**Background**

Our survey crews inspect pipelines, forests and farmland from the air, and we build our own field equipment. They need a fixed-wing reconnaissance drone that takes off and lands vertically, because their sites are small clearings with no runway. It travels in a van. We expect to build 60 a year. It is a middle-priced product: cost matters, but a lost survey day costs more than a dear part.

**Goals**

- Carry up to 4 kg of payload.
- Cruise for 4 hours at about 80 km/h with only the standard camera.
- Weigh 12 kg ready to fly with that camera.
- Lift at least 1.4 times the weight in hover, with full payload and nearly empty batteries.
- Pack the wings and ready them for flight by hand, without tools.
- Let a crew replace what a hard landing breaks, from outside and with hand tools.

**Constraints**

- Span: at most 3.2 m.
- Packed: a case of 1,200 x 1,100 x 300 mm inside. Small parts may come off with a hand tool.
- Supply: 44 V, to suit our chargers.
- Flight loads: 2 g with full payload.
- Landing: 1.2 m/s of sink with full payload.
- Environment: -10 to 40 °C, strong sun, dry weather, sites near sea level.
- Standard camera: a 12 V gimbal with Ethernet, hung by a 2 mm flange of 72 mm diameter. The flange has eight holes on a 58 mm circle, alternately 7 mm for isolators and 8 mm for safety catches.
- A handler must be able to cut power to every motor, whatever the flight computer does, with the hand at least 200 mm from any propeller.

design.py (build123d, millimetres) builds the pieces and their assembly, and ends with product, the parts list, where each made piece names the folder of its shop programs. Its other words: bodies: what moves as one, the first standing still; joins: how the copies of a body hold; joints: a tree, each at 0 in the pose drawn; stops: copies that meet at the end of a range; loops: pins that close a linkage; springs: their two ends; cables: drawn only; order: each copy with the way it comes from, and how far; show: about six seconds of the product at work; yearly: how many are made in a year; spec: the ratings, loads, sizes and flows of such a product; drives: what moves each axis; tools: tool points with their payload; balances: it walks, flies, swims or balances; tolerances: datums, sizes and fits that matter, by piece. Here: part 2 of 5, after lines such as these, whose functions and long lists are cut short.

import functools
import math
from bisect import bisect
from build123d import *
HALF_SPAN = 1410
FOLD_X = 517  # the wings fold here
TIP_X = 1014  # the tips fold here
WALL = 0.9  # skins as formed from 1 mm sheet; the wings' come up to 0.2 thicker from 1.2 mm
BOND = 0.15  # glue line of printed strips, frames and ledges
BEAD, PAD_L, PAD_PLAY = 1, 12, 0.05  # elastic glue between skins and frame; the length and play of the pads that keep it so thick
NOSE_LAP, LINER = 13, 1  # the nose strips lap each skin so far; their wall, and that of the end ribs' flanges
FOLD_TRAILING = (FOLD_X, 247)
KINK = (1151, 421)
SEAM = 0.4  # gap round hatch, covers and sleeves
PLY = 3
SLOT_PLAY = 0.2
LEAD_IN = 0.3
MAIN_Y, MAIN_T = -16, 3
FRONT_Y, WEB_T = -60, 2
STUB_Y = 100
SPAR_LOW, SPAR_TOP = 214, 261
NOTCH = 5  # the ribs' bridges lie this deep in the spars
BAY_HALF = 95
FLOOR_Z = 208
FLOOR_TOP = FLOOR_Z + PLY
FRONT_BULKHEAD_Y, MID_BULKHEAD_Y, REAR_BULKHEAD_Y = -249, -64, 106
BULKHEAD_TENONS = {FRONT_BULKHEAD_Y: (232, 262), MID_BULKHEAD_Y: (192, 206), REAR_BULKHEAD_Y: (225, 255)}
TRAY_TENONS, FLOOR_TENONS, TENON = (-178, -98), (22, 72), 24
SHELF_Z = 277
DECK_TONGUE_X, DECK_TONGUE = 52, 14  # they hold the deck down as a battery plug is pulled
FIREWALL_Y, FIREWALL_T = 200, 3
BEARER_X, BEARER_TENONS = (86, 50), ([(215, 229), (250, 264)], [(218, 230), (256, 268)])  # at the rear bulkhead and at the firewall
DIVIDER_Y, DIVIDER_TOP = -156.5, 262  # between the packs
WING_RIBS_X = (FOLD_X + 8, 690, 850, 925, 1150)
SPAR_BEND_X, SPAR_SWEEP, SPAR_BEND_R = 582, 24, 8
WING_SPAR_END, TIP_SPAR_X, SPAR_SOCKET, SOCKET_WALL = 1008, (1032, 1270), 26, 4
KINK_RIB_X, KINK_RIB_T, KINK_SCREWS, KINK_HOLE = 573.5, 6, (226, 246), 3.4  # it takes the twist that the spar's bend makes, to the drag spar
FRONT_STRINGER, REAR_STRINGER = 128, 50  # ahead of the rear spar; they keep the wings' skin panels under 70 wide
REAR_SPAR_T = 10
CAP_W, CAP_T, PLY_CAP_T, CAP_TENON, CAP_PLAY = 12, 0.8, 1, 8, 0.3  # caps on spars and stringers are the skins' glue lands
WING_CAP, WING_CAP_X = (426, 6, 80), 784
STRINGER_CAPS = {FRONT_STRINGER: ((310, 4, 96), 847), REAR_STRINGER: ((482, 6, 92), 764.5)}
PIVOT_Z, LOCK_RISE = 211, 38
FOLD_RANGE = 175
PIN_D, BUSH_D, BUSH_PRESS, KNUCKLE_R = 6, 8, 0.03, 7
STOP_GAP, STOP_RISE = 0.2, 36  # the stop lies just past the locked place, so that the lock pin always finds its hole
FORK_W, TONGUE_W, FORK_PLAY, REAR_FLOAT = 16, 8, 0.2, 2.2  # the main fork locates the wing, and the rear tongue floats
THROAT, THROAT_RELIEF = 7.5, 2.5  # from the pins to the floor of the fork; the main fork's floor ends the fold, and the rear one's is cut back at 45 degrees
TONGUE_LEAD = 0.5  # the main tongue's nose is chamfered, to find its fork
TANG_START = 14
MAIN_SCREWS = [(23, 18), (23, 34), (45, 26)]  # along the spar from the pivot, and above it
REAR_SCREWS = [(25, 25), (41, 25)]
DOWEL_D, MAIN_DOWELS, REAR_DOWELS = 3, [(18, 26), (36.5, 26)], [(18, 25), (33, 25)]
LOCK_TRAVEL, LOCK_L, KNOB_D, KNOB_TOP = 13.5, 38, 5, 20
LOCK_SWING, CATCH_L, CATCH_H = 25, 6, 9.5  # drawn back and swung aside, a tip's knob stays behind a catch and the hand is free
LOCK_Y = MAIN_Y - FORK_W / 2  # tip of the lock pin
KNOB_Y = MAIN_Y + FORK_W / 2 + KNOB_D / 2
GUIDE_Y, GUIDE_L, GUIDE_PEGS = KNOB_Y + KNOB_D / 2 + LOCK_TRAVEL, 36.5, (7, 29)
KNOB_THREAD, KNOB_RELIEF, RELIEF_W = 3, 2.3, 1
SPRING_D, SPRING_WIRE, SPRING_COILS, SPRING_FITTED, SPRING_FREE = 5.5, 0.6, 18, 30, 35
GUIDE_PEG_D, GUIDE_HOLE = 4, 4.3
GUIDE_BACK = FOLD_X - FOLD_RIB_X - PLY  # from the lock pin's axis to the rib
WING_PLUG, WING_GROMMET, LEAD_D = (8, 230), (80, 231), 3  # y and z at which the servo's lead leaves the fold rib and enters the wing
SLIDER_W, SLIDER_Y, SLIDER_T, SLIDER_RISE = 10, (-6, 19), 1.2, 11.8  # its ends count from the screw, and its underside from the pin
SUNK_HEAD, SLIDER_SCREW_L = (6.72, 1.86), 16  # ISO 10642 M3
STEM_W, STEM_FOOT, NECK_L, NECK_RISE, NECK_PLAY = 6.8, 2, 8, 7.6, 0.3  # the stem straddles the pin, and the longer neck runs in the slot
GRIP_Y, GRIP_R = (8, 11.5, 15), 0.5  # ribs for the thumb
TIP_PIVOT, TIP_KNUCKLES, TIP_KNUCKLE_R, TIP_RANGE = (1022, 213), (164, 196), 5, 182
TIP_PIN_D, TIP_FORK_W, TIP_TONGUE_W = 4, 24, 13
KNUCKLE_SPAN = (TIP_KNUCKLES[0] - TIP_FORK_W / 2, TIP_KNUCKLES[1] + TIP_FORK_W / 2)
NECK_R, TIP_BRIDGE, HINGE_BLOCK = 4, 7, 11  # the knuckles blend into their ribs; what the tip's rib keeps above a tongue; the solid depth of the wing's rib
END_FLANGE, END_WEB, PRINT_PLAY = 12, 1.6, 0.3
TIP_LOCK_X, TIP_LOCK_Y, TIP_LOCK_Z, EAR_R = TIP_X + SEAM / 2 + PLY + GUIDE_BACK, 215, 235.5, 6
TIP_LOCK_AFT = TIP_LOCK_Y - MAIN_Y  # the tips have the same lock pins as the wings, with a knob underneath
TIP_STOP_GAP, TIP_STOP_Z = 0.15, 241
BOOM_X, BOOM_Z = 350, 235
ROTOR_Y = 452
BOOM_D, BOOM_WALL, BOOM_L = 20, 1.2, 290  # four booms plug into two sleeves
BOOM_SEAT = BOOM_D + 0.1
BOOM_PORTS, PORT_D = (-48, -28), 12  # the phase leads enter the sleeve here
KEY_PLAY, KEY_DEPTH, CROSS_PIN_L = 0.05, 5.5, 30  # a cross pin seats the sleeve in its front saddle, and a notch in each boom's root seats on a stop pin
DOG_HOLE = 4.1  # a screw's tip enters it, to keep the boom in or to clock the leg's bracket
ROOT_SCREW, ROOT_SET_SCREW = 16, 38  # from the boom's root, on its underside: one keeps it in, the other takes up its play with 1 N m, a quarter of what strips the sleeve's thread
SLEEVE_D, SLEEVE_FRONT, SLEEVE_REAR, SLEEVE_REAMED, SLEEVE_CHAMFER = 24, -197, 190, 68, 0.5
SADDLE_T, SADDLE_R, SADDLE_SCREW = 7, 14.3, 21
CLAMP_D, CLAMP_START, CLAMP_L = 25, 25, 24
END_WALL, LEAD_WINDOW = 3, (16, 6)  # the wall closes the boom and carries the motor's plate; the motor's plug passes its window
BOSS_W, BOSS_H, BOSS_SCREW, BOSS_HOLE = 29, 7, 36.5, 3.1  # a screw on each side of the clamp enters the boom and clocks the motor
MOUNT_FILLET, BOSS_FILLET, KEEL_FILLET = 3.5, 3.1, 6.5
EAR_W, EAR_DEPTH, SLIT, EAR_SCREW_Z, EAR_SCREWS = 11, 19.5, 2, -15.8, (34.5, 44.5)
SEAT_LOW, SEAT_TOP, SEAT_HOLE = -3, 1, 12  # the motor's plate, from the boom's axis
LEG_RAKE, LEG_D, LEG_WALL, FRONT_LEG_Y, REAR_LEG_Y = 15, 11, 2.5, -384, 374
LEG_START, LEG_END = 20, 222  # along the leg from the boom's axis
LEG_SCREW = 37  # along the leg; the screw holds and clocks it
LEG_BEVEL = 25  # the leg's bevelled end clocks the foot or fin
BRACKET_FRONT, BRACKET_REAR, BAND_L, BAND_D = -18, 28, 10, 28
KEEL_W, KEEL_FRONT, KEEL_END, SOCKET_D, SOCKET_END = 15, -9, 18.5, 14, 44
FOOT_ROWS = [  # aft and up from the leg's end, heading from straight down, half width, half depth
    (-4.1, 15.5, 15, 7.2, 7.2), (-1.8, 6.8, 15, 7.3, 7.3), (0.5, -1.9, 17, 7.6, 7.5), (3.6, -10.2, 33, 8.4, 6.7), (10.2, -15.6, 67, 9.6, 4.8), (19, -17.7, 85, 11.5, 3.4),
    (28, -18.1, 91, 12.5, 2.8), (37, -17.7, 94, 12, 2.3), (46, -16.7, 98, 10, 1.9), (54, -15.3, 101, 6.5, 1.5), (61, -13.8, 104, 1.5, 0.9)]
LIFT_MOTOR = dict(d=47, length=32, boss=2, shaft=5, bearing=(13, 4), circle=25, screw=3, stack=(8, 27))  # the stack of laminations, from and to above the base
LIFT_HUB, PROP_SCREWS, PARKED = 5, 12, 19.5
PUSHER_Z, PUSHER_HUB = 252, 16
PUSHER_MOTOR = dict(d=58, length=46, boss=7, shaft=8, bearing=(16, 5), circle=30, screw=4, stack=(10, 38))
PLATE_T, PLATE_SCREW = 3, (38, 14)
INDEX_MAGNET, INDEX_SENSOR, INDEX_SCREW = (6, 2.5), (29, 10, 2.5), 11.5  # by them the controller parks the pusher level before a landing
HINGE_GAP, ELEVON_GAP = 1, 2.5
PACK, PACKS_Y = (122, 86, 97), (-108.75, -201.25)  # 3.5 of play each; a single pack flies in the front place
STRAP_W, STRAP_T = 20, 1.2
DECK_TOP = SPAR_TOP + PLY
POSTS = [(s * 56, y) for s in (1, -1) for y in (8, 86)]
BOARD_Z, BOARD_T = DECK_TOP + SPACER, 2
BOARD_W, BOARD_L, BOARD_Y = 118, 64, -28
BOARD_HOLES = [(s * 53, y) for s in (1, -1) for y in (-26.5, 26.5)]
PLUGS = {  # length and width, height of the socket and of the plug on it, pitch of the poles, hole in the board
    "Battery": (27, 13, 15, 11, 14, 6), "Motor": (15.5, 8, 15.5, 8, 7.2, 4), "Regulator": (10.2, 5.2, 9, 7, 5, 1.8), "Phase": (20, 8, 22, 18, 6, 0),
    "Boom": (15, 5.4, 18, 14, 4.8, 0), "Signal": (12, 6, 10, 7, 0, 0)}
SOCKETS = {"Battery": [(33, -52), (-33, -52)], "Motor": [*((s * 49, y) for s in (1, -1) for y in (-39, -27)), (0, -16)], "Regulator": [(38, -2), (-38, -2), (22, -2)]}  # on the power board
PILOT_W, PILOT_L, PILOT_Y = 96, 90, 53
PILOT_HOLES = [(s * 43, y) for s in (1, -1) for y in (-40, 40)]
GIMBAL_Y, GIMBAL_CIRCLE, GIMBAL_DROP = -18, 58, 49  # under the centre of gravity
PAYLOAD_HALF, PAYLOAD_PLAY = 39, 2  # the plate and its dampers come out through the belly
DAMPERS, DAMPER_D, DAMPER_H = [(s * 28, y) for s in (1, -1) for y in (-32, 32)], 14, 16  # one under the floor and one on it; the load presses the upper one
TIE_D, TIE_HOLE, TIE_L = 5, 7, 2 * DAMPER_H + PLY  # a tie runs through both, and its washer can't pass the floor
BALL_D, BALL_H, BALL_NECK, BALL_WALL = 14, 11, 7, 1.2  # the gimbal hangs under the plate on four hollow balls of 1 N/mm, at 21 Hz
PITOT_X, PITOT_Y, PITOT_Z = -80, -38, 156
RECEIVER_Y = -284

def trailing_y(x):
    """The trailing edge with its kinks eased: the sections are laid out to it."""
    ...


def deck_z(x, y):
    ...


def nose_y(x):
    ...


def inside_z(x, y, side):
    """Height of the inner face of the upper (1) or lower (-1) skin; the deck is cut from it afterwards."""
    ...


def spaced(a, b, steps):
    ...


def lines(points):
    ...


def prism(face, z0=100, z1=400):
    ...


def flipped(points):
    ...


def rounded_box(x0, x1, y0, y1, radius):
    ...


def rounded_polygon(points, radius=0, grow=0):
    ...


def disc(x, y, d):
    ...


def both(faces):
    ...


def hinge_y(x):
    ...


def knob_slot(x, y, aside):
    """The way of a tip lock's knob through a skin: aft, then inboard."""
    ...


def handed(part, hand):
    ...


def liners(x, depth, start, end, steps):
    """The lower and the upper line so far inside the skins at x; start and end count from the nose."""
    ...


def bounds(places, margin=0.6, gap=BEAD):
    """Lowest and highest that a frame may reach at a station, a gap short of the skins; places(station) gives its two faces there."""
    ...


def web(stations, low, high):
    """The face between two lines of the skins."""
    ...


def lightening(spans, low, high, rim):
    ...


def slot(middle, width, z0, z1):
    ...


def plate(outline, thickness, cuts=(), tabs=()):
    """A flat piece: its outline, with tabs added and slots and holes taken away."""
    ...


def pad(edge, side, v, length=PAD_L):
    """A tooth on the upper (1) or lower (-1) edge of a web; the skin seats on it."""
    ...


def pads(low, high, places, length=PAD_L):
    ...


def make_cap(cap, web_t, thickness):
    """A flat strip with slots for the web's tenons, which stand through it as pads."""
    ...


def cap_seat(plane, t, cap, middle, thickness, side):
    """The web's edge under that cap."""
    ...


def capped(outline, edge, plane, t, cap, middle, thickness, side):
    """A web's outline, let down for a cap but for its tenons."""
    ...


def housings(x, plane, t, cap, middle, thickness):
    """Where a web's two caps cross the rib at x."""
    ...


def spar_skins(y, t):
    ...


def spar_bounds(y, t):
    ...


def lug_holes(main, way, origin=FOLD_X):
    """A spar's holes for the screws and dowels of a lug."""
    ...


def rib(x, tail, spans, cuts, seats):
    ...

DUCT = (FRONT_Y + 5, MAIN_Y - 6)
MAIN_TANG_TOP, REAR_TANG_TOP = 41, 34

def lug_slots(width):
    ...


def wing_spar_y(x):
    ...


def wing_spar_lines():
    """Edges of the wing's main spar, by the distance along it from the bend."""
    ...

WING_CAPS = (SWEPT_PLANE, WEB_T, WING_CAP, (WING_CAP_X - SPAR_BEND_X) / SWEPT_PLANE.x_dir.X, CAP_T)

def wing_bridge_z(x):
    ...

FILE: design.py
def make_wing_spar_cap():
    return make_cap(WING_CAP, WEB_T, CAP_T)


CROSSING = (PLY * math.sin(math.radians(SPAR_SWEEP)) + WEB_T) / math.cos(math.radians(SPAR_SWEEP))  # slot in a rib for the swept spar
SPAR_SETBACK = (SPAR_BEND_R + WEB_T / 2) * math.tan(math.radians(SPAR_SWEEP / 2))


def spar_cuts(start, ribs, end):
    """Notches for the ribs that cross the swept spar, and the windows between them."""
    low, high, along = wing_spar_lines()
    width = (WEB_T * math.sin(math.radians(SPAR_SWEEP)) + PLY) / math.cos(math.radians(SPAR_SWEEP))
    marks = [along(x) for x in (start, *ribs, *end)]
    spans = [(a + 4, b - 4) for p, q in zip(marks, marks[1:]) for cuts in [spaced(p + 14, q - 10, 2 if q - p > 100 else 1)] for a, b in zip(cuts, cuts[1:])]
    return [*(slot(along(x + PLY / 2), width, wing_bridge_z(x), 300) for x in ribs), *lightening(spans, low, high, 7)]


def wing_spar_faces():
    """The spar's two flat parts and the height of the bend between them."""
    low, high, along = wing_spar_lines()
    z0, z1 = max(low(s * SPAR_SETBACK) for s in (1, -1)), min(high(s * SPAR_SETBACK) for s in (1, -1))
    ease = lambda f, z: lambda v: f(v) + (z - f(math.copysign(SPAR_SETBACK, v))) * math.exp(-(abs(v) - SPAR_SETBACK) / 25)
    root = web(spaced(FOLD_X + TANG_START - SPAR_BEND_X, -SPAR_SETBACK, 4), ease(low, z0), ease(high, z1))
    root = (root + pads(low, high, [FOLD_X + 2 * TANG_START - SPAR_BEND_X])).face()
    root = root.cut(*lug_holes(True, 1, FOLD_X - SPAR_BEND_X), *(disc(KINK_RIB_X + KINK_RIB_T / 2 - SPAR_BEND_X, z, KINK_HOLE) for z in KINK_SCREWS)).face()
    swept = web(spaced(SPAR_SETBACK, along(WING_SPAR_END), 20), ease(low, z0), ease(high, z1))
    swept = capped(capped(swept, low, *WING_CAPS, -1), high, *WING_CAPS, 1)
    return root, swept.cut(*spar_cuts(SPAR_BEND_X, WING_RIBS_X[1:4], [WING_SPAR_END - SPAR_SOCKET + 8])).face(), (z0, z1)


def make_tip_spar():
    low, high, along = wing_spar_lines()
    return plate(web(spaced(*map(along, TIP_SPAR_X), 12), low, high), WEB_T, spar_cuts(TIP_SPAR_X[0] + SPAR_SOCKET - 10, WING_RIBS_X[4:], []), pads(low, high, map(along, (1090, 1190, 1255))))


def make_left_wing_spar():
    root, swept, (z0, z1) = wing_spar_faces()
    corner = Pos(SPAR_BEND_X, MAIN_Y)
    with BuildPart() as spar:
        for face, turn in ((root, 0), (swept, SPAR_SWEEP)):
            place = corner * Rot(0, 0, turn) * Pos(0, WEB_T / 2) * Rot(90, 0, 0)
            add(Solid.extrude(face, (0, 0, WEB_T)).moved(place))
        with BuildSketch(Plane.YZ.offset(SPAR_BEND_X - SPAR_SETBACK)):
            with Locations((MAIN_Y, (z0 + z1) / 2)):
                Rectangle(WEB_T, z1 - z0)
        revolve(axis=Axis((SPAR_BEND_X - SPAR_SETBACK, MAIN_Y + SPAR_BEND_R + WEB_T / 2, 0), (0, 0, 1)), revolution_arc=SPAR_SWEEP)
    return spar.part


def make_right_wing_spar():
    return handed(make_left_wing_spar(), -1)


DRAG_TENON = (231, 243)


def make_drag_spar():
    low, high = spar_bounds(STUB_Y, WEB_T)
    x = WING_RIBS_X[1]
    mortise = slot(KINK_RIB_X + KINK_RIB_T / 2, KINK_RIB_T, DRAG_TENON[0] - 0.1, DRAG_TENON[1] + 0.1)
    spans = [(588, 630), (638, 680)]
    return plate(web(spaced(FOLD_X + TANG_START, x, 8), low, high), WEB_T, [*lug_holes(False, 1), mortise, *lightening(spans, low, high, 5.5)],
                 [rounded_box(x - 2, x + PLY, *DRAG_TENON, 0), *pads(*spar_skins(STUB_Y, WEB_T), (545, 600, 670))])


KINK_FRONT, KINK_TAP = MAIN_Y + WEB_T / 2, 10


def make_kink_rib():
    low, high = bounds(lambda y: [(KINK_RIB_X, y), (KINK_RIB_X + KINK_RIB_T, y)])
    rear = STUB_Y - WEB_T / 2
    with BuildPart() as piece:
        add(plate(web(spaced(KINK_FRONT, rear, 8), low, high), KINK_RIB_T, lightening([(2, 45), (50, 93)], low, high, 4.5),
                  [rounded_box(rear - 2, rear + WEB_T, *DRAG_TENON, 0), *pads(low, high, [47.5])]))
        add([rod(d, KINK_FRONT, KINK_FRONT + depth, along_x(z, KINK_RIB_T / 2)) for z in KINK_SCREWS for d, depth in ((3, KINK_TAP), (2.5, KINK_TAP + 2))], mode=Mode.SUBTRACT)
    return piece.part


HINGE_SWEEP = math.atan2(KINK[1] - FOLD_TRAILING[1], KINK[0] - FOLD_TRAILING[0])
REAR_SPAR_PLANE = Plane((WING_RIBS_X[0], hinge_y(WING_RIBS_X[0]) - HINGE_GAP / 2 - 0.2, 0), (math.cos(HINGE_SWEEP), math.sin(HINGE_SWEEP), 0), (math.sin(HINGE_SWEEP), -math.cos(HINGE_SWEEP), 0))


END_RIB_X = TIP_X - SEAM / 2 - END_FLANGE
STRINGER_SLOT = PLY * (1 + math.sin(HINGE_SWEEP)) / math.cos(HINGE_SWEEP)


def stringer_lines(ahead, t=PLY):
    """Edges of a web so far ahead of the rear spar, and the way along it at which its middle reaches an x."""
    plane = REAR_SPAR_PLANE.offset(ahead)
    low, high = bounds(lambda v: [tuple(plane.from_local_coords((v, 0, w)))[:2] for w in (0, t)])
    return low, high, lambda x: (x - plane.offset(t / 2).origin.X) / math.cos(HINGE_SWEEP)


def stringer_caps(ahead):
    cap, x = STRINGER_CAPS[ahead]
    return REAR_SPAR_PLANE.offset(ahead), PLY, cap, stringer_lines(ahead)[2](x), PLY_CAP_T


def stringer_crossing(ahead, x):
    """Where the rib at x crosses a stringer: its y, and the floor of the stringer's notch."""
    v = stringer_lines(ahead)[2](x + PLY / 2)
    return REAR_SPAR_PLANE.from_local_coords((v, 0, ahead + PLY / 2)).Y, round(cap_seat(*stringer_caps(ahead), 1)(v) - NOTCH - 1, 1)


def make_rear_spar():
    low, high, along = stringer_lines(0, REAR_SPAR_T)
    length = along(END_RIB_X - 1.6)
    return plate(web(spaced(0, length, 16), low, high), REAR_SPAR_T, tabs=pads(low, high, spaced(10, length - 10, 4)))


def stringer(ahead, first):
    low, high, along = stringer_lines(ahead)
    ribs, caps = WING_RIBS_X[first:4], stringer_caps(ahead)
    notches = [slot(along(x + PLY / 2), STRINGER_SLOT, stringer_crossing(ahead, x)[1], 300) for x in ribs[1:]]
    marks = [along(x) for x in (*ribs, END_RIB_X)]
    spans = [(a + 3, b - 3) for p, q in zip(marks, marks[1:]) for cuts in [spaced(p + 9, q - 6, round((q - p) / 60))] for a, b in zip(cuts, cuts[1:])]
    outline = web(spaced(along(ribs[0] + PLY + 0.6), along(END_RIB_X - 0.6), 16), low, high)
    return plate(capped(capped(outline, low, *caps, -1), high, *caps, 1), PLY, [*notches, *lightening(spans, cap_seat(*caps, -1), cap_seat(*caps, 1), 4)])


def make_front_stringer():
    return stringer(FRONT_STRINGER, 1)


def make_rear_stringer():
    return stringer(REAR_STRINGER, 0)


def make_front_stringer_cap():
    return make_cap(STRINGER_CAPS[FRONT_STRINGER][0], PLY, PLY_CAP_T)


def make_rear_stringer_cap():
    return make_cap(STRINGER_CAPS[REAR_STRINGER][0], PLY, PLY_CAP_T)


def wing_rib(k, spans, seats, cuts=(), stringers=()):
    x = WING_RIBS_X[k]
    tail = hinge_y(x) - HINGE_GAP / 2 - 0.25 - REAR_SPAR_T / math.cos(HINGE_SWEEP) if x < TIP_X else trailing_y(x) - 40
    spar = [slot(wing_spar_y(x + PLY / 2), CROSSING, 0, wing_bridge_z(x))] if k else []
    slots = [slot(y, STRINGER_SLOT, 0, z) for y, z in (stringer_crossing(ahead, x) for ahead in stringers)]
    caps = [cut for caps in (WING_CAPS, *map(stringer_caps, stringers)) for cut in housings(x, *caps) if stringers]
    return rib(x, tail, spans, [*spar, *slots, *caps, *cuts], seats)


def make_wing_rib_1():
    return wing_rib(0, [(-58, -27), (-4, 28), (36, 68), (112, 146)], (-66, 32, 129, 180), [*lug_slots(TONGUE_W), disc(*WING_GROMMET, 2 * LEAD_D)])


def make_wing_rib_2():
    return wing_rib(1, [(2, 22), (44, 92), (128, 188)], (8, 110, 225), [slot(STUB_Y, WEB_T, DRAG_TENON[0] - 0.1, DRAG_TENON[1] + 0.1)], [REAR_STRINGER])


def make_wing_rib_3():
    return wing_rib(2, [(74, 93), (116, 154), (174, 232)], (80, 203, 268), stringers=[FRONT_STRINGER, REAR_STRINGER])


def make_wing_rib_4():
    return wing_rib(3, [(107, 126), (149, 175), (195, 253)], (112, 224, 290), stringers=[FRONT_STRINGER, REAR_STRINGER])


def make_wing_rib_5():
    return wing_rib(4, [(210, 228), (247, 282), (290, 322)], (212, 286, 355))


def bulkhead(y, top, cuts, ears=(), seat=2 * PAD_L):
    low = bounds(lambda x: [(x, y), (x, y + PLY)])[0]
    z0, z1 = BULKHEAD_TENONS[y]
    return plate(web(spaced(-BAY_HALF, BAY_HALF, 20), low, lambda x: top), PLY, cuts, [rounded_box(-BAY_HALF - PLY, BAY_HALF + PLY, z0, z1, 0), *ears, *both([pad(low, -1, BAY_HALF / 2, seat)])])


SHELF_TENON = 20


def make_front_bulkhead():
    return bulkhead(FRONT_BULKHEAD_Y, SHELF_Z + PLY, [slot(0, 2 * SHELF_TENON, SHELF_Z, 300), *both([rounded_box(8, 78, 222, 266, 10)]), disc(86, 271, 7)], seat=5 * PAD_L)


def make_mid_bulkhead():
    ear = rounded_box(DECK_TONGUE_X - DECK_TONGUE, DECK_TONGUE_X + DECK_TONGUE, SPAR_TOP - 8, DECK_TOP + 7, 4)
    mortise = slot(DECK_TONGUE_X, DECK_TONGUE + 0.6, SPAR_TOP - 0.3, DECK_TOP + 0.3)
    return bulkhead(MID_BULKHEAD_Y, SPAR_TOP - 1, both([rounded_box(8, 66, 184, 202, 8), rounded_box(8, 82, 222, 250, 10), mortise]), both([ear]))


FLOOR_WAIST = 70


BEARER_ENDS = [Vector(BEARER_X[0], REAR_BULKHEAD_Y + PLY), Vector(BEARER_X[1], FIREWALL_Y)]
BEARER_WAY, BEARER_L = (BEARER_ENDS[1] - BEARER_ENDS[0]).normalized(), (BEARER_ENDS[1] - BEARER_ENDS[0]).length
BEARER_PLANE = Plane(BEARER_ENDS[0], BEARER_WAY, BEARER_WAY.cross(Vector(0, 0, 1))).offset(-PLY / 2)  # the left one's inboard face
BEARER_SKEW = -BEARER_WAY.X / BEARER_WAY.Y


def bearer_mortises(end):
    """In the rear bulkhead (0) or the firewall (1)."""
    x = BEARER_X[end] + (0.5 - end) * PLY * BEARER_SKEW
    return both([slot(x, PLY / BEARER_WAY.Y + PLY * BEARER_SKEW, z0 - 0.1, z1 + 0.1) for z0, z1 in BEARER_TENONS[end]])


def make_engine_bearer():
    """It carries the firewall from the longeron's end, above and below the thrust line."""
    low, high = bounds(lambda v: [tuple(BEARER_PLANE.from_local_coords((v, 0, w)))[:2] for w in (0, PLY)])
    shoulder = PLY / 2 * BEARER_SKEW + 0.02
    tabs = [rounded_box(*run, z0, z1, 0) for run, tenons in zip(((-PLY - 1, 3), (BEARER_L - 3, BEARER_L + PLY + 1)), BEARER_TENONS) for z0, z1 in tenons]
    return plate(web(spaced(shoulder, BEARER_L - shoulder, 12), low, high), PLY, [rounded_box(54, 84, 226, 260, 10)], [*tabs, *(pad(low, -1, v, 2 * PAD_L) for v in (44, 78))])


def make_rear_bulkhead():
    return bulkhead(REAR_BULKHEAD_Y, 272, [slot(0, 2 * FLOOR_WAIST, FLOOR_Z, 300), *both([rounded_box(6, 50, 189, 201, 5.5)]), *bearer_mortises(0)])


DIVIDER_TENON = (232, 252)


def make_bay_divider():
    tabs = [rounded_box(-BAY_HALF - PLY, BAY_HALF + PLY, *DIVIDER_TENON, 0)]
    return plate(rounded_box(-BAY_HALF, BAY_HALF, FLOOR_TOP, DIVIDER_TOP, 0), PLY, both([rounded_box(8, 82, FLOOR_TOP + 10, DIVIDER_TOP - 12, 10)]), tabs)


def make_longeron():
    low, high = bounds(lambda y: [(BAY_HALF, y), (BAY_HALF + PLY, y)])
    top = lambda y, gap=BEAD: min(deck_z(BAY_HALF + PLY, y) - WALL - gap - max(abs(y + 92) - 128, 0) ** 2 / 110, high(y, gap))
    cuts = [slot(y, t, SPAR_LOW, 400) for y, t in ((FRONT_Y, WEB_T), (MAIN_Y, MAIN_T))]
    cuts += [slot(y + PLY / 2, PLY, z0 - 0.1, z1 + 0.1) for y, (z0, z1) in {**BULKHEAD_TENONS, DIVIDER_Y: DIVIDER_TENON}.items()]
    cuts += [slot(y, TENON, FLOOR_Z - 0.1, FLOOR_TOP + 0.1) for y in (*TRAY_TENONS, *FLOOR_TENONS)]
    cuts += [rounded_box(*DUCT, 222, 254, 6), rounded_box(-232, -164, 224, 297, 14), rounded_box(-146, -74, 222, 301, 14), rounded_box(-6, 92, 224, 260, 10)]
    return plate(web(spaced(FRONT_BULKHEAD_Y - 5, REAR_BULKHEAD_Y + PLY + 5, 60), low, top), PLY, cuts, pads(low, top, (-190, -110, 30), 2 * PAD_L))


def tenons(places):
    return [rounded_box(-BAY_HALF - PLY, BAY_HALF + PLY, y - TENON / 2, y + TENON / 2, 0) for y in places]


STRAP_X = PACK[0] / 2


def make_battery_tray():
    y0, y1 = FRONT_BULKHEAD_Y + PLY, MID_BULKHEAD_Y
    side = [(80, y0), (BAY_HALF, y0 + 32), (BAY_HALF, y1)]
    slots = [rounded_box(STRAP_X - 1, STRAP_X + 2.5, y - STRAP_W / 2 - 1, y + STRAP_W / 2 + 1, 0.8) for y in PACKS_Y]
    windows = [rounded_box(12, STRAP_X - 11, a, b, 10) for a, b in ((-234, -162), (-150, -78))]
    return plate(rounded_polygon(side + flipped(side)), PLY, both(slots + windows), tenons(TRAY_TENONS))


FIREWALL_TENON, GIMBAL_LEAD_Y = 15, 88


def make_equipment_floor():
    side = [(BAY_HALF, MID_BULKHEAD_Y + PLY), (BAY_HALF, REAR_BULKHEAD_Y - 8), (FLOOR_WAIST, REAR_BULKHEAD_Y - 2), (FLOOR_WAIST, REAR_BULKHEAD_Y + PLY + 0.2)]
    side += [*(tuple(BEARER_PLANE.from_local_coords((v, 0, -0.05)))[:2] for v in (1, BEARER_L - 14)), (38, FIREWALL_Y), (FIREWALL_TENON, FIREWALL_Y), (FIREWALL_TENON, FIREWALL_Y + FIREWALL_T)]
    holes = [*(disc(x, y, 3.4) for x, y in POSTS), *(disc(x, y + GIMBAL_Y, TIE_HOLE) for x, y in DAMPERS)]
    vents = both([rounded_box(46, 70, FRONT_Y + 8, MAIN_Y - 9, 8), rounded_box(24, 48, 40, 76, 8), rounded_box(26, 52, 116, 158, 8)])
    return plate(rounded_polygon(side + flipped(side)), PLY, [*holes, *vents, disc(PITOT_X, PITOT_Y, 6.2), disc(0, GIMBAL_LEAD_Y, 18)], tenons(FLOOR_TENONS))


def make_nose_shelf():
    return plate(rounded_box(-33, 33, RECEIVER_Y - 33, FRONT_BULKHEAD_Y, 3), PLY, [disc(0, RECEIVER_Y, 34)], [rounded_box(-SHELF_TENON, SHELF_TENON, FRONT_BULKHEAD_Y - 2, FRONT_BULKHEAD_Y + PLY, 0)])

def make_avionics_deck():
    side = [(60.5, FRONT_Y - 1), (60.5, PILOT_Y + PILOT_L / 2 + 3)]
    screws = [*POSTS, *((x, y + BOARD_Y) for x, y in BOARD_HOLES), *((x, y + PILOT_Y) for x, y in PILOT_HOLES)]
    windows = [rounded_box(-44, 44, FRONT_Y + 3.5, -2, 3), rounded_box(-30, 30, PILOT_Y - 28, PILOT_Y + 28, 10)]
    tongue = rounded_box(DECK_TONGUE_X - DECK_TONGUE / 2, DECK_TONGUE_X + DECK_TONGUE / 2, MID_BULKHEAD_Y, FRONT_Y + 3, 1)
    return plate(rounded_polygon(side + flipped(side), 1), PLY, [*(disc(x, y, 3.4) for x, y in screws), *windows], both([tongue]))


PLATE_SCREWS = [(a * PLATE_SCREW[0], b * PLATE_SCREW[1]) for a in (1, -1) for b in (1, -1)]
CLINCH_HOLE = 4.2


def on_circle(d, count=4, start=45):
    return [(d / 2 * math.cos(a), d / 2 * math.sin(a)) for a in (math.radians(start + 360 * k / count) for k in range(count))]


def make_firewall():
    low, high = bounds(lambda x: [(x, FIREWALL_Y), (x, FIREWALL_Y + FIREWALL_T)], 0, BOND)
    cuts = [disc(0, PUSHER_Z, 52), *both([disc(64, 238, 14)]), *bearer_mortises(1), *(disc(x, PUSHER_Z + z, CLINCH_HOLE) for x, z in PLATE_SCREWS), slot(0, 2 * FIREWALL_TENON, FLOOR_Z - 0.1, FLOOR_TOP + 0.1)]
    return plate(web(spaced(-82, 82, 28), low, high), FIREWALL_T, cuts)


PUSHER_LEADS = 21  # the phase leads leave the motor's base this far below its axis


def make_motor_plate():
    ears = rounded_box(-PLATE_SCREW[0] - 5, PLATE_SCREW[0] + 5, -PLATE_SCREW[1] - 5, PLATE_SCREW[1] + 5, 5)
    holes = [*(disc(x, z, 3.4) for x, z in PLATE_SCREWS), *(disc(x, z, 4.5) for x, z in on_circle(PUSHER_MOTOR["circle"])), disc(0, 0, 15), disc(0, PUSHER_LEADS, 9), *both([disc(PUSHER_LEADS, 0, 9)])]
    holes += both([disc(INDEX_SCREW, 0, 2)])
    return plate(disc(0, 0, PUSHER_MOTOR["d"] + 2), PLATE_T, [*holes, rounded_box(-7, 7, -PUSHER_LEADS - 3, -PUSHER_LEADS + 3, 2.9)], [ears])


KEEPERS, BALLS = on_circle(GIMBAL_CIRCLE), on_circle(GIMBAL_CIRCLE, start=0)


def make_payload_plate():
    holes = [*(disc(x, y, 3.4) for x, y in DAMPERS), *(disc(x, y, CLINCH_HOLE) for x, y in KEEPERS), *(disc(x, y, BALL_NECK) for x, y in BALLS), disc(0, 0, 40)]
    return plate(rounded_box(-PAYLOAD_HALF, PAYLOAD_HALF, -PAYLOAD_HALF, PAYLOAD_HALF, 7), WEB_T, holes)


def make_prop_cap():
    return plate(disc(0, 0, 20), WEB_T, [disc(s * PROP_SCREWS / 2, 0, 3.2) for s in (1, -1)] + [disc(0, 0, 4.2)])


def poles(kind, x, y):
    """Plus and minus of a socket on the power board."""
    return [(x + way * PLUGS[kind][4] / 2, y) for way in (-1, 1)]


def make_power_board():
    pins = [disc(x, y - BOARD_Y, PLUGS[kind][5]) for kind, places in SOCKETS.items() for place in places for x, y in poles(kind, *place)]
    return plate(rounded_box(-BOARD_W / 2, BOARD_W / 2, -BOARD_L / 2, BOARD_L / 2, 3), BOARD_T, [*pins, *(disc(x, y, 3.2) for x, y in BOARD_HOLES)])


# ================================================================ wing fold
def rod(d, z0, z1, at=Plane.XY):
    return Solid.make_cylinder(d / 2, z1 - z0, at.offset(z0))


def bore(d, z0, z1, at=Plane.XY, leads=(1, 1)):
    """A hole with a lead-in at either end."""
    r, (a, b) = d / 2, (LEAD_IN * k for k in leads)
    corners = dict.fromkeys([(0, z0), (r + a, z0), (r, z0 + a), (r, z1 - b), (r + b, z1), (0, z1)])
    return Solid.revolve(Face(Wire.make_polygon([(x, 0, z) for x, z in corners])), 360, Axis.Z).moved(at.location)


def along_y(x, z):
    return Plane((x, 0, z), (1, 0, 0), (0, 1, 0))


def along_x(y, z):
    return Plane((0, y, z), (0, 1, 0), (1, 0, 0))


def block(x0, x1, y0, y1, z0, z1):
    return Solid.make_box(x1 - x0, y1 - y0, z1 - z0, Plane((x0, y0, z0)))


def lug_profile(main, stop=False):
    """A lug from the side, its tang toward +x. The flanks of fork and tongue meet at the end of the fold."""
    half = math.radians((180 - FOLD_RANGE) / 2)
    flank = half + math.acos(KNUCKLE_R * math.cos(half) / THROAT)
    touch = (KNUCKLE_R * math.cos(flank), -KNUCKLE_R * math.sin(flank))
    low, top = (11, MAIN_TANG_TOP) if main else (16, REAR_TANG_TOP)
    heel = ((KNUCKLE_R + low * math.sin(flank)) / math.cos(flank), low)
    end, z = (MAIN_SCREWS if main else REAR_SCREWS)[-1]
    tang = [(end - 14, low + 1), (end + 7, z - 6), (end + 7, z + 6), (end - 14, top - 1)]
    with BuildSketch() as profile:
        with BuildLine():
            ThreePointArc((-KNUCKLE_R, 0), (0, -KNUCKLE_R), touch)
            if main:
                ear = (KNUCKLE_R * math.cos(math.radians(60)), LOCK_RISE + KNUCKLE_R * math.sin(math.radians(60)))
                Polyline(touch, heel, *tang, (THROAT + 0.5, top), ear)
                ThreePointArc(ear, (0, LOCK_RISE + KNUCKLE_R), (-KNUCKLE_R, LOCK_RISE))
                pad = [(STOP_GAP - THROAT, STOP_RISE), (STOP_GAP - THROAT, STOP_RISE - 10), (-KNUCKLE_R, STOP_RISE - 12)] * stop
                Polyline((-KNUCKLE_R, LOCK_RISE), *pad, (-KNUCKLE_R, 0))
            else:
                Polyline(touch, heel, *tang, (4, top), (-KNUCKLE_R, 8), (-KNUCKLE_R, 0))
        make_face()
        fillet(profile.vertices().sort_by_distance((*heel, 0))[0], 4)
        fillet(profile.vertices().group_by(Axis.X)[-1], 4)
    return profile.face()


def lug_faces(main, fork):
    """Half the width of the knuckle, and the y of the tang's two faces."""
    return (FORK_W if fork else TONGUE_W) / 2, (MAIN_T if main and fork else WEB_T) / 2, FORK_W / 2 - (not fork)


def lug_pins(main, fork):
    return [(0, PIN_D if fork else BUSH_D), *[(LOCK_RISE, PIN_D)] * main]


def fork_slot(main):
    return TONGUE_W + (FORK_PLAY if main else REAR_FLOAT)


def lug(main, fork):
    """The tang laps the spar on its +y side; the pivot runs along y through the origin."""
    half, web_half, back = lug_faces(main, fork)
    with BuildPart() as piece:
        with BuildSketch(Plane.XZ.offset(-back)):
            add(lug_profile(main, stop=main and not fork))
        extrude(amount=back + half, dir=(0, -1, 0))
        add(block(TANG_START, 70, -20, web_half, -20, 60), mode=Mode.SUBTRACT)
        if fork:
            end = [(THROAT, -20)] if main else [(THROAT, THROAT_RELIEF), (THROAT + THROAT_RELIEF + 20, -20)]
            add(across(rounded_polygon([(THROAT, 60), *end, (-20, -20), (-20, 60)]), 0, fork_slot(main)), mode=Mode.SUBTRACT)
        else:
            add(block(-20, TANG_START, half, 20, -20, 60), mode=Mode.SUBTRACT)
        if main and not fork:
            x = TONGUE_LEAD - KNUCKLE_R
            add([prism(rounded_polygon([(x, s * half), (x - 2, s * half), (x - 2, s * (half - 2))]), -20, 60) for s in (1, -1)], mode=Mode.SUBTRACT)
        add([bore(d, -half, half, along_y(0, z)) for z, d in lug_pins(main, fork)], mode=Mode.SUBTRACT)
        add([rod(4, -20, 20, along_y(x, z)) for x, z in (MAIN_SCREWS if main else REAR_SCREWS)], mode=Mode.SUBTRACT)
        add([rod(DOWEL_D, -20, 20, along_y(x, z)) for x, z in (MAIN_DOWELS if main else REAR_DOWELS)], mode=Mode.SUBTRACT)
    return piece.part


def make_main_fork():
    return lug(True, True)


def make_rear_fork():
    return lug(False, True)


def make_main_tongue():
    return lug(True, False)


def make_rear_tongue():
    return lug(False, False)


def turned(profile):
    """A round piece from its half section: (radius, z)."""
    with BuildPart() as piece:
        with BuildSketch(Plane.XZ):
            add(rounded_polygon(profile))
        revolve(axis=Axis.Z)
    return piece.part


PIN_R = (PIN_D - 0.04) / 2
CLIP_Z, CLIP_GROOVE, CLIP_D = FORK_W + 0.1, 0.75, 5
PIVOT_PROFILE = [(0, -1.5), (4.2, -1.5), (4.5, -1.2), (4.5, 0), (PIN_R, 0), (PIN_R, CLIP_Z), (CLIP_D / 2, CLIP_Z), (CLIP_D / 2, CLIP_Z + CLIP_GROOVE), (PIN_R, CLIP_Z + CLIP_GROOVE), (PIN_R, 18.2), (PIN_R - 0.5, 18.7), (0, 18.7)]
LOCK_PROFILE = [(0, 0), (PIN_R - 0.6, 0), (PIN_R, 1.2), (PIN_R, LOCK_L - 0.3), (PIN_R - 0.3, LOCK_L), (0, LOCK_L)]
KNOB_PROFILE = [(0, -2.5), (1.2, -2.5), (KNOB_THREAD / 2, -2.2), (KNOB_THREAD / 2, PIN_R - RELIEF_W), (KNOB_RELIEF / 2, PIN_R - RELIEF_W), (KNOB_RELIEF / 2, PIN_R),
                (KNOB_D / 2, PIN_R), (KNOB_D / 2, KNOB_TOP - 0.6), (KNOB_D / 2 - 0.6, KNOB_TOP), (0, KNOB_TOP)]


def make_pivot_pin():
    return turned(PIVOT_PROFILE)


def make_lock_pin():
    with BuildPart() as pin:
        add(turned(LOCK_PROFILE))
        add(rod(KNOB_THREAD, -5, 5, along_y(0, KNOB_Y - LOCK_Y)), mode=Mode.SUBTRACT)
    return pin.part


def make_lock_knob():
    return turned(KNOB_PROFILE)


def make_lock_slider():
    """The pin runs along y through the origin. The stem stops on the fork when the lock is shut, and on the guide when it is open."""
    top, (head, sunk) = SLIDER_RISE + SLIDER_T, SUNK_HEAD
    with BuildPart() as slider:
        add(prism(rounded_box(-SLIDER_W / 2, SLIDER_W / 2, *SLIDER_Y, 4), SLIDER_RISE, top))
        chamfer(slider.edges().group_by(Axis.Z)[-1], 0.4)
        add([rod(2 * GRIP_R, -STEM_W / 2, STEM_W / 2, along_x(y, top)) for y in GRIP_Y])
        add(case(STEM_W, NECK_L, SLIDER_RISE - NECK_RISE, 1.8, NECK_RISE))
        add(case(STEM_W, KNOB_D, NECK_RISE - STEM_FOOT, 0, STEM_FOOT))
        add(rod(2 * PIN_R, -NECK_L, NECK_L, along_y(0, 0)), mode=Mode.SUBTRACT)
        add([rod(KNOB_THREAD + 0.2, 0, top), turned([(0, top - sunk), (head / 2 - sunk, top - sunk), (head / 2, top), (0, top)])], mode=Mode.SUBTRACT)
    return slider.part


def ring(outer, inner, z0, z1):
    return turned([(inner / 2, z0), (outer / 2, z0), (outer / 2, z1), (inner / 2, z1)])


def make_lock_spring():
    return ring(SPRING_D, SPRING_D - 2 * SPRING_WIRE, 0, SPRING_FITTED)


def make_slide_guide():
    """It holds the lock pin and its spring, and is pegged to a rib."""
    with BuildPart() as guide:
        with BuildSketch(Plane.XZ):
            Circle(4.8)
            with Locations((-GUIDE_BACK / 2, 0)):
                Rectangle(GUIDE_BACK, 9.6)
        extrude(amount=-GUIDE_L)
        add([rod(GUIDE_PEG_D, -GUIDE_BACK - PLY, -GUIDE_BACK, along_x(a, 0)) for a in GUIDE_PEGS])
        add([rod(PIN_D + 0.4, 0, LOCK_Y + LOCK_L + SPRING_FITTED - GUIDE_Y, along_y(0, 0)), rod(3, 0, GUIDE_L, along_y(0, 0))], mode=Mode.SUBTRACT)
    return guide.part


def make_lock_guide():
    """The same with a catch above and one below, so that it fits both tips."""
    back, catch, swing, stop = -GUIDE_BACK, -KNOB_D - 0.2, math.radians(LOCK_SWING), 3.4
    with BuildPart() as guide:
        add(make_slide_guide())
        add([block(back, -stop * math.tan(swing) - KNOB_D / 2 / math.cos(swing), catch, 0, -stop, stop), block(back, -KNOB_D / 2 - 0.3, catch - CATCH_L, catch, -CATCH_H, CATCH_H)])
        add(rod(PIN_D + 0.4, catch - CATCH_L, 0, along_y(0, 0)), mode=Mode.SUBTRACT)
    return guide.part


# ================================================================ tip fold
def wing_room(x0, x1, depth, start, short):
    """The wing's room from x0 to x1, so far inside the skins, from start behind the nose to short of the trailing edge."""
    def section(x):
        low, high = liners(x, depth, start, trailing_y(x) - nose_y(x) - short, 30)
        return Wire([low, *lines([low @ 1, high @ 1]), high, *lines([high @ 0, low @ 0])])

    return Solid.make_loft([section(x) for x in (x0, (x0 + x1) / 2, x1)])


def along_spar(x0, x1, width):
    way = Vector(math.cos(math.radians(SPAR_SWEEP)), math.sin(math.radians(SPAR_SWEEP)))
    ends = [Vector(x, wing_spar_y(x)) for x in (x0, x1)]
    return prism(rounded_polygon([(p.X - s * way.Y * width / 2, p.Y + s * way.X * width / 2) for s in (1, -1) for p in ends[::s]]))


def flanged_rib(way, spar_end, blocks):
    """A channel that closes the wing (-1) or the tip (1): both skins lie on its flanges, and the spar ends in its socket."""
    face = TIP_X + way * SEAM / 2
    span = lambda a, b: sorted((face + way * a, face + way * b))
    room = wing_room(*span(0, 50), BOND, 1, 24)
    with BuildPart() as piece:
        add(block(*span(-1, END_FLANGE), 0, 500, 100, 400))
        add(wing_room(*span(END_WEB, END_FLANGE + 1), BOND + LINER, 4.5, 46), mode=Mode.SUBTRACT)
        add([*blocks, along_spar(*sorted((TIP_X, spar_end + way * SPAR_SOCKET)), WEB_T + 2 * SOCKET_WALL)])
        add(room, mode=Mode.INTERSECT)
        add(along_spar(*sorted((spar_end - way * 0.2, spar_end + way * 40)), WEB_T + SLOT_PLAY), mode=Mode.SUBTRACT)
    return piece.part


def across(profile, y, width):
    """A side view, made so wide about y."""
    return Solid.extrude(Plane.XZ.offset(-y - width / 2) * profile, (0, -width, 0))


def neck_centre(y, way):
    """Centre of the radius by which the eye at y blends into the rib's underside, inboard (-1) or outboard (1)."""
    x, z = TIP_PIVOT
    centre = round(max(inside_z(TIP_X, y + s * TIP_TONGUE_W / 2, -1) for s in (1, -1)) + BOND, 1) - NECK_R
    return x + way * math.sqrt((TIP_KNUCKLE_R + NECK_R) ** 2 - (centre - z) ** 2), centre


def knuckle(y, ways):
    """An eye with its necks."""
    with BuildSketch() as eye:
        for x, z in (neck_centre(y, way) for way in ways):
            add(rounded_polygon([TIP_PIVOT, (x, z), (x, z + NECK_R + 3), (TIP_PIVOT[0], z + NECK_R + 3)]))
            add(disc(x, z, 2 * NECK_R), mode=Mode.SUBTRACT)
        add(disc(*TIP_PIVOT, 2 * TIP_KNUCKLE_R))
    return eye.face()


def tongue_top(y):
    return round(inside_z(TIP_X, y - TIP_TONGUE_W / 2, 1) - TIP_BRIDGE)


def tongue_back(y, grow=0):
    """From the eye up to the wing's rib, nearly as deep as the wing."""
    (x, z), r, root = TIP_PIVOT, TIP_KNUCKLE_R + grow, TIP_X - SEAM / 2
    top, throat = Vector(root + 1.5 + grow, tongue_top(y) + grow), neck_centre(y, -1)[1] + NECK_R + 0.5
    way = top - Vector(x, z)
    touch = Vector(x, z) + way.normalized().rotate(Axis.Z, -math.degrees(math.acos(r / way.length))) * r
    return rounded_polygon([(x, z), (touch.X, touch.Y), (top.X, top.Y), (root - 1, top.Y), (root - 1, throat), (x - 4, throat)])


TIP_PIN_R, TIP_CLIP, TIP_CLIP_GROOVE = (TIP_PIN_D - 0.06) / 2, (7, 3.2, 0.6), 0.65  # the clip's outside, groove and thickness
TIP_CLIP_Z = TIP_FORK_W + 0.2
TIP_PIN_PROFILE = [(0, -1.2), (2.7, -1.2), (3, -0.9), (3, 0), (TIP_PIN_R, 0), (TIP_PIN_R, TIP_CLIP_Z), (TIP_CLIP[1] / 2, TIP_CLIP_Z), (TIP_CLIP[1] / 2, TIP_CLIP_Z + TIP_CLIP_GROOVE),
                   (TIP_PIN_R, TIP_CLIP_Z + TIP_CLIP_GROOVE), (TIP_PIN_R, TIP_FORK_W + 2), (TIP_PIN_R - 0.4, TIP_FORK_W + 2.4), (0, TIP_FORK_W + 2.4)]


def make_tip_pin():
    return turned(TIP_PIN_PROFILE)


def wing_end_rib(hand):
    face = TIP_X - SEAM / 2
    ear = (rounded_box(face - 1, TIP_LOCK_X, TIP_LOCK_Z - EAR_R, TIP_LOCK_Z + EAR_R, 0) + disc(TIP_LOCK_X, TIP_LOCK_Z, 2 * EAR_R)).face()
    blocks = [block(face - HINGE_BLOCK, TIP_X, *KNUCKLE_SPAN, 100, 400), block(face - 5, TIP_X, KNUCKLE_SPAN[0], TIP_LOCK_Y + FORK_W / 2, 100, 400)]
    with BuildPart() as piece:
        add(flanged_rib(-1, WING_SPAR_END, blocks))
        add(prism(rounded_polygon([*((x, hinge_y(x) - HINGE_GAP / 2 - 0.2) for x in (END_RIB_X - 1, TIP_X)), (TIP_X, 500), (END_RIB_X - 1, 500)])), mode=Mode.SUBTRACT)
        add([across(disc(*neck_centre(y, -1), 2 * NECK_R), y, TIP_TONGUE_W) for y in TIP_KNUCKLES], mode=Mode.SUBTRACT)  # the necks run out without a notch
        add([*(across((knuckle(y, [-1]) + tongue_back(y)).face(), y, TIP_TONGUE_W) for y in TIP_KNUCKLES), across(ear, TIP_LOCK_Y, TONGUE_W)])
        add(block(face - 1, face + SEAM - TIP_STOP_GAP, TIP_KNUCKLES[0] + TIP_TONGUE_W / 2 + 2, TIP_KNUCKLES[1] - TIP_TONGUE_W / 2 - 2, TIP_STOP_Z - 4, TIP_STOP_Z))
        add([*(bore(TIP_PIN_D, y - TIP_TONGUE_W / 2, y + TIP_TONGUE_W / 2, along_y(*TIP_PIVOT)) for y in TIP_KNUCKLES), rod(PIN_D, TIP_LOCK_Y - 5, TIP_LOCK_Y + 5, along_y(TIP_LOCK_X, TIP_LOCK_Z))], mode=Mode.SUBTRACT)
    return handed(piece.part, hand)


def make_left_end_rib():
    return wing_end_rib(1)


def make_right_end_rib():
    return wing_end_rib(-1)


def tip_rib(hand):
    (x, z), face, gap, lane = TIP_PIVOT, TIP_X + SEAM / 2, TONGUE_W + 2 * PRINT_PLAY, TIP_TONGUE_W + 2 * PRINT_PLAY
    knob, guide = KNOB_Y + TIP_LOCK_AFT, GUIDE_Y + TIP_LOCK_AFT
    blocks = [block(TIP_X, face + PLY, KNUCKLE_SPAN[0], guide + GUIDE_L, 100, 400), block(TIP_X, TIP_SPAR_X[0] + 1, *KNUCKLE_SPAN, 100, 400),
              block(TIP_X, TIP_LOCK_X + EAR_R, TIP_LOCK_Y - FORK_W / 2, TIP_LOCK_Y + FORK_W / 2, TIP_LOCK_Z - EAR_R - 6, 400)]
    with BuildPart() as piece:
        add(flanged_rib(1, TIP_SPAR_X[0], blocks))
        add([across(knuckle(y, (-1, 1)) & rounded_box(face, HALF_SPAN, 0, 400, 0), y, TIP_FORK_W) for y in TIP_KNUCKLES])
        for y in TIP_KNUCKLES:  # room for the tongue, and for the pin's head and clip
            add([across(tongue_back(y, 0.4), y, lane), block(TIP_X, x, y - lane / 2, y + lane / 2, 100, z + 7), rod(2 * TIP_KNUCKLE_R + 0.8, y - lane / 2, y + lane / 2, along_y(x, z))], mode=Mode.SUBTRACT)
            add([rod(TIP_CLIP[0] + 1, *sorted((y + s * TIP_FORK_W / 2, y + s * (TIP_FORK_W / 2 + 3))), along_y(x, z)) for s in (1, -1)], mode=Mode.SUBTRACT)
            add(bore(TIP_PIN_D, y - TIP_FORK_W / 2, y + TIP_FORK_W / 2, along_y(x, z)), mode=Mode.SUBTRACT)
        add(block(x - 3.5, TIP_SPAR_X[0], KNUCKLE_SPAN[0] - 3, KNUCKLE_SPAN[0], z, z + 6), mode=Mode.SUBTRACT)  # the front head's room opens through the flange
        add(block(TIP_X, TIP_LOCK_X + 10, TIP_LOCK_Y - gap / 2, TIP_LOCK_Y + gap / 2, TIP_LOCK_Z - EAR_R - 3, TIP_LOCK_Z + EAR_R + 1), mode=Mode.SUBTRACT)
        add(prism(knob_slot(TIP_LOCK_X, knob, 15), 100, TIP_LOCK_Z - EAR_R - 4), mode=Mode.SUBTRACT)
        add(rod(PIN_D + 0.2, TIP_LOCK_Y - 9, TIP_LOCK_Y + 9, along_y(TIP_LOCK_X, TIP_LOCK_Z)), mode=Mode.SUBTRACT)
        near, far = (along_x(guide + a, TIP_LOCK_Z) for a in GUIDE_PEGS)
        add(rod(GUIDE_HOLE, TIP_X, face + PLY, near), mode=Mode.SUBTRACT)
        with BuildSketch(far.offset(TIP_X)):  # a slot takes the guide's far peg
            SlotOverall(GUIDE_HOLE + 0.8, GUIDE_HOLE)
        extrude(amount=face + PLY - TIP_X, mode=Mode.SUBTRACT)
    return handed(piece.part, hand)


def make_left_tip_rib():
    return tip_rib(1)


def make_right_tip_rib():
    return tip_rib(-1)


BOOM_END = CLAMP_START + END_WALL  # from the motor's axis
BOOM_HALF = ROTOR_Y - BOOM_END
BOOM_ROOT = BOOM_HALF - BOOM_L
WINDOW_Z = SEAT_TOP + 0.2 + LEAD_WINDOW[1] / 2
KEY_W, STOP_PIN_Y = DOWEL_D + KEY_PLAY, BOOM_ROOT + KEY_DEPTH - DOWEL_D / 2
FRONT_SADDLE_Y, REAR_SADDLE_Y = FRONT_Y - WEB_T / 2 - SADDLE_T, MAIN_Y + MAIN_T / 2 + SADDLE_T
CROSS_PIN_Y, CROSS_PIN_SEAT = FRONT_SADDLE_Y + DOWEL_D / 2, CROSS_PIN_L + 0.5
SLEEVE_PINS = (-STOP_PIN_Y, CROSS_PIN_Y, STOP_PIN_Y)
SLEEVE_TAPS = [k * (BOOM_ROOT + along) for k in (-1, 1) for along in (ROOT_SCREW, ROOT_SET_SCREW)]
SLEEVE_SEAT = SLEEVE_D + 0.1
BAND_Y = BRACKET_REAR - BAND_L
BAND_SCREW = BAND_Y + BAND_L / 2
DOG_HOLES = [BOOM_HALF - abs(y + BAND_SCREW) for y in (FRONT_LEG_Y, REAR_LEG_Y)]  # for a front and for a rear bracket; each covers both


def make_boom():
    """It runs from the motor's end along y, and fits all four places."""
    with BuildPart() as boom:
        add(rod(BOOM_D, 0, BOOM_L, along_y(0, 0)))
        add(rod(BOOM_D - 2 * BOOM_WALL, 0, BOOM_L, along_y(0, 0)), mode=Mode.SUBTRACT)
        add([rod(DOG_HOLE, -BOOM_D, 0, along_x(y, 0)) for y in DOG_HOLES], mode=Mode.SUBTRACT)
        add([rod(BOSS_HOLE, -BOOM_D, BOOM_D, along_x(BOSS_SCREW - BOOM_END, 0)), rod(DOG_HOLE, -BOOM_D, 0, Plane((0, BOOM_L - ROOT_SCREW, 0)))], mode=Mode.SUBTRACT)
        with Locations((0, BOOM_L, 0)):
            Box(2 * BOOM_D, 2 * KEY_DEPTH, KEY_W, mode=Mode.SUBTRACT)
    return boom.part


def sleeve(hand):
    """It runs through the wing and both saddles, and is reamed at each end for a boom."""
    with BuildPart() as tube:
        add(rod(SLEEVE_D, SLEEVE_FRONT, SLEEVE_REAR, along_y(0, 0)))
        chamfer(tube.edges().filter_by(GeomType.CIRCLE), SLEEVE_CHAMFER)
        add([rod(BOOM_D, SLEEVE_FRONT, SLEEVE_REAR, along_y(0, 0)), bore(BOOM_SEAT, SLEEVE_FRONT, SLEEVE_FRONT + SLEEVE_REAMED, along_y(0, 0), (1, 0)),
             bore(BOOM_SEAT, SLEEVE_REAR - SLEEVE_REAMED, SLEEVE_REAR, along_y(0, 0), (0, 1))], mode=Mode.SUBTRACT)
        add([rod(PORT_D, -SLEEVE_D, 0, along_x(y, 0)) for y in BOOM_PORTS], mode=Mode.SUBTRACT)
        add([rod(DOWEL_D, -SLEEVE_D, SLEEVE_D, along_x(y, 0)) for y in SLEEVE_PINS], mode=Mode.SUBTRACT)
        add([rod(4, -SLEEVE_D, 0, Plane((0, y, 0))) for y in SLEEVE_TAPS], mode=Mode.SUBTRACT)
    return handed(tube.part, hand)


def make_left_sleeve():
    return sleeve(1)


def make_right_sleeve():
    return sleeve(-1)


def make_saddle():
    with BuildPart() as saddle:
        with BuildSketch():
            corner = math.acos((SADDLE_R - 6) / SADDLE_SCREW)
            c, s = math.cos(corner), math.sin(corner)
            Circle(SADDLE_R)
            for way in (1, -1):
                with Locations((way * SADDLE_SCREW, 0)):
                    Circle(6)
                add(rounded_polygon([(way * SADDLE_R * c, SADDLE_R * s), (way * (SADDLE_SCREW + 6 * c), 6 * s), (way * (SADDLE_SCREW + 6 * c), -6 * s), (way * SADDLE_R * c, -SADDLE_R * s)]))
            with Locations((SADDLE_SCREW, 0), (-SADDLE_SCREW, 0)):
                Circle(2, mode=Mode.SUBTRACT)
        extrude(amount=SADDLE_T)
        add(bore(SLEEVE_SEAT, 0, SADDLE_T), mode=Mode.SUBTRACT)
        with BuildSketch(Plane.XY.offset(SADDLE_T)):
            SlotCenterToCenter(CROSS_PIN_SEAT, KEY_W)
        extrude(amount=-DOWEL_D, mode=Mode.SUBTRACT)
    return saddle.part


def keyhole(d, width, reach, radius=MOUNT_FILLET):
    """A circle with a bar toward +y, blended into it."""
    with BuildSketch() as shape:
        Circle(d / 2)
        with Locations((0, reach / 2)):
            Rectangle(width, reach)
        fillet([v for v in shape.vertices() if 1 < v.Y < reach - 1], radius)
    return shape.face()


def clamp_profile():
    with BuildSketch() as shape:
        add(keyhole(CLAMP_D, EAR_W, EAR_DEPTH))
        Rectangle(BOSS_W, BOSS_H)
        fillet([v for v in shape.vertices() if abs(abs(v.Y) - BOSS_H / 2) < 0.01 and abs(v.X) < CLAMP_D / 2], BOSS_FILLET)
    return shape.face()


def make_motor_mount():
    """The motor stands on the z axis; the boom comes from +y."""
    with BuildPart() as mount:
        with BuildSketch(along_y(0, 0).offset(CLAMP_START)):
            add(clamp_profile())
        extrude(amount=CLAMP_L, dir=(0, 1, 0))
        add(bore(BOOM_SEAT, CLAMP_START + END_WALL, CLAMP_START + CLAMP_L, along_y(0, 0), (0, 1)), mode=Mode.SUBTRACT)
        with BuildSketch(along_y(0, WINDOW_Z).offset(CLAMP_START)):
            SlotOverall(*LEAD_WINDOW)
        extrude(amount=END_WALL, dir=(0, 1, 0), mode=Mode.SUBTRACT)
        with BuildSketch(Plane.XY.offset(SEAT_LOW)):
            add(keyhole(LIFT_MOTOR["d"], BOSS_W, CLAMP_START))
            Circle(SEAT_HOLE / 2, mode=Mode.SUBTRACT)
            with Locations(*on_circle(LIFT_MOTOR["circle"])):
                Circle(1.7, mode=Mode.SUBTRACT)
        extrude(amount=SEAT_TOP - SEAT_LOW)
        jaws = CLAMP_START + END_WALL  # a cross slit frees the jaws from the wall
        add(block(-CLAMP_D, CLAMP_D, jaws, jaws + SLIT, -EAR_DEPTH, SEAT_LOW), mode=Mode.SUBTRACT)
        add(block(-SLIT / 2, SLIT / 2, jaws, CLAMP_START + CLAMP_L, -EAR_DEPTH, SEAT_LOW - 3), mode=Mode.SUBTRACT)
        add(rod(3, -BOSS_W, BOSS_W, along_x(BOSS_SCREW, 0)), mode=Mode.SUBTRACT)
        for y in EAR_SCREWS:
            add([rod(3.4, 0, EAR_W, along_x(y, EAR_SCREW_Z)), rod(3, -EAR_W, 0, along_x(y, EAR_SCREW_Z))], mode=Mode.SUBTRACT)
    return mount.part


LEG_PLANE = Plane((0, 0, 0), (1, 0, 0), (0, math.sin(math.radians(LEG_RAKE)), -math.cos(math.radians(LEG_RAKE))))
LEG_SCREW_AT = LEG_PLANE.from_local_coords((0, 0, LEG_SCREW))


def keel_profile(reach):
    return keyhole(CLAMP_D, KEEL_W, reach, KEEL_FILLET)


def make_leg_bracket():
    with BuildPart() as bracket:
        with BuildSketch(along_y(0, 0).offset(KEEL_FRONT)):
            add(keel_profile(30))
        extrude(amount=BAND_Y - KEEL_FRONT, dir=(0, 1, 0))
        split(bisect_by=LEG_PLANE.offset(KEEL_END), keep=Keep.BOTTOM)
        add(rod(BAND_D, BAND_Y, BRACKET_REAR, along_y(0, 0)))
        add(rod(CLAMP_D, BRACKET_FRONT, KEEL_FRONT, along_y(0, 0)))
        add(rod(SOCKET_D, KEEL_END - 1, SOCKET_END, LEG_PLANE))
        add(bore(BOOM_SEAT, BRACKET_FRONT, BRACKET_REAR, along_y(0, 0)), mode=Mode.SUBTRACT)
        add(bore(LEG_D + 0.1, LEG_START, SOCKET_END, LEG_PLANE, (0, 1)), mode=Mode.SUBTRACT)
        add([rod(4, -BAND_D, BAND_D, along_x(BAND_SCREW, 0)), rod(3.1, 0, BAND_D, along_x(LEG_SCREW_AT.Y, LEG_SCREW_AT.Z))], mode=Mode.SUBTRACT)
    return bracket.part


def bevelled(d, z0, z1):
    """A rod whose end at z1 is cut as a leg's."""
    return rod(d, z0, z1 + d).split(Plane((0, 0, z1), z_dir=(0, -math.tan(math.radians(LEG_BEVEL)), 1)), Keep.BOTTOM)

def make_leg():
    with BuildPart() as leg:
        add(bevelled(LEG_D, 0, LEG_END - LEG_START))
        add([rod(LEG_D - 2 * LEG_WALL, 0, LEG_END), rod(3, -LEG_D, LEG_D, along_x(0, LEG_SCREW - LEG_START))], mode=Mode.SUBTRACT)
    return leg.part


LEG_TIP = LEG_PLANE.from_local_coords((0, 0, LEG_END))


def make_foot():
    with BuildPart() as foot:
        for y, z, heading, wide, deep in FOOT_ROWS:
            with BuildSketch(Plane((0, y, z), (1, 0, 0), (0, math.sin(math.radians(heading)), -math.cos(math.radians(heading))))):
                Ellipse(wide, deep - 0.001)
        loft()
        split(bisect_by=Plane.XY.offset(-BOOM_Z - LEG_TIP.Z))
        add(LEG_PLANE * bevelled(LEG_D + 0.3, -25, 0), mode=Mode.SUBTRACT)
    return foot.part


def foil(nose, tail, thickness, edge, place):
    """A symmetric section from nose to tail, its tail edge thick; place(along, across) puts it in space."""
    shares = [u * u for u in spaced(0, 1, 9)]
    half = lambda s: thickness / 2 * 2.95 * math.sqrt(s) * (1 - s) ** 1.3 + edge / 2 * s
    points = [place(nose + (tail - nose) * s, way * half(s)) for way, run in ((1, shares[:0:-1]), (-1, shares)) for s in run]
    return Face(Wire([Edge.make_spline(points, parameters=list(range(len(points)))), Edge.make_line(points[-1], points[0])]))
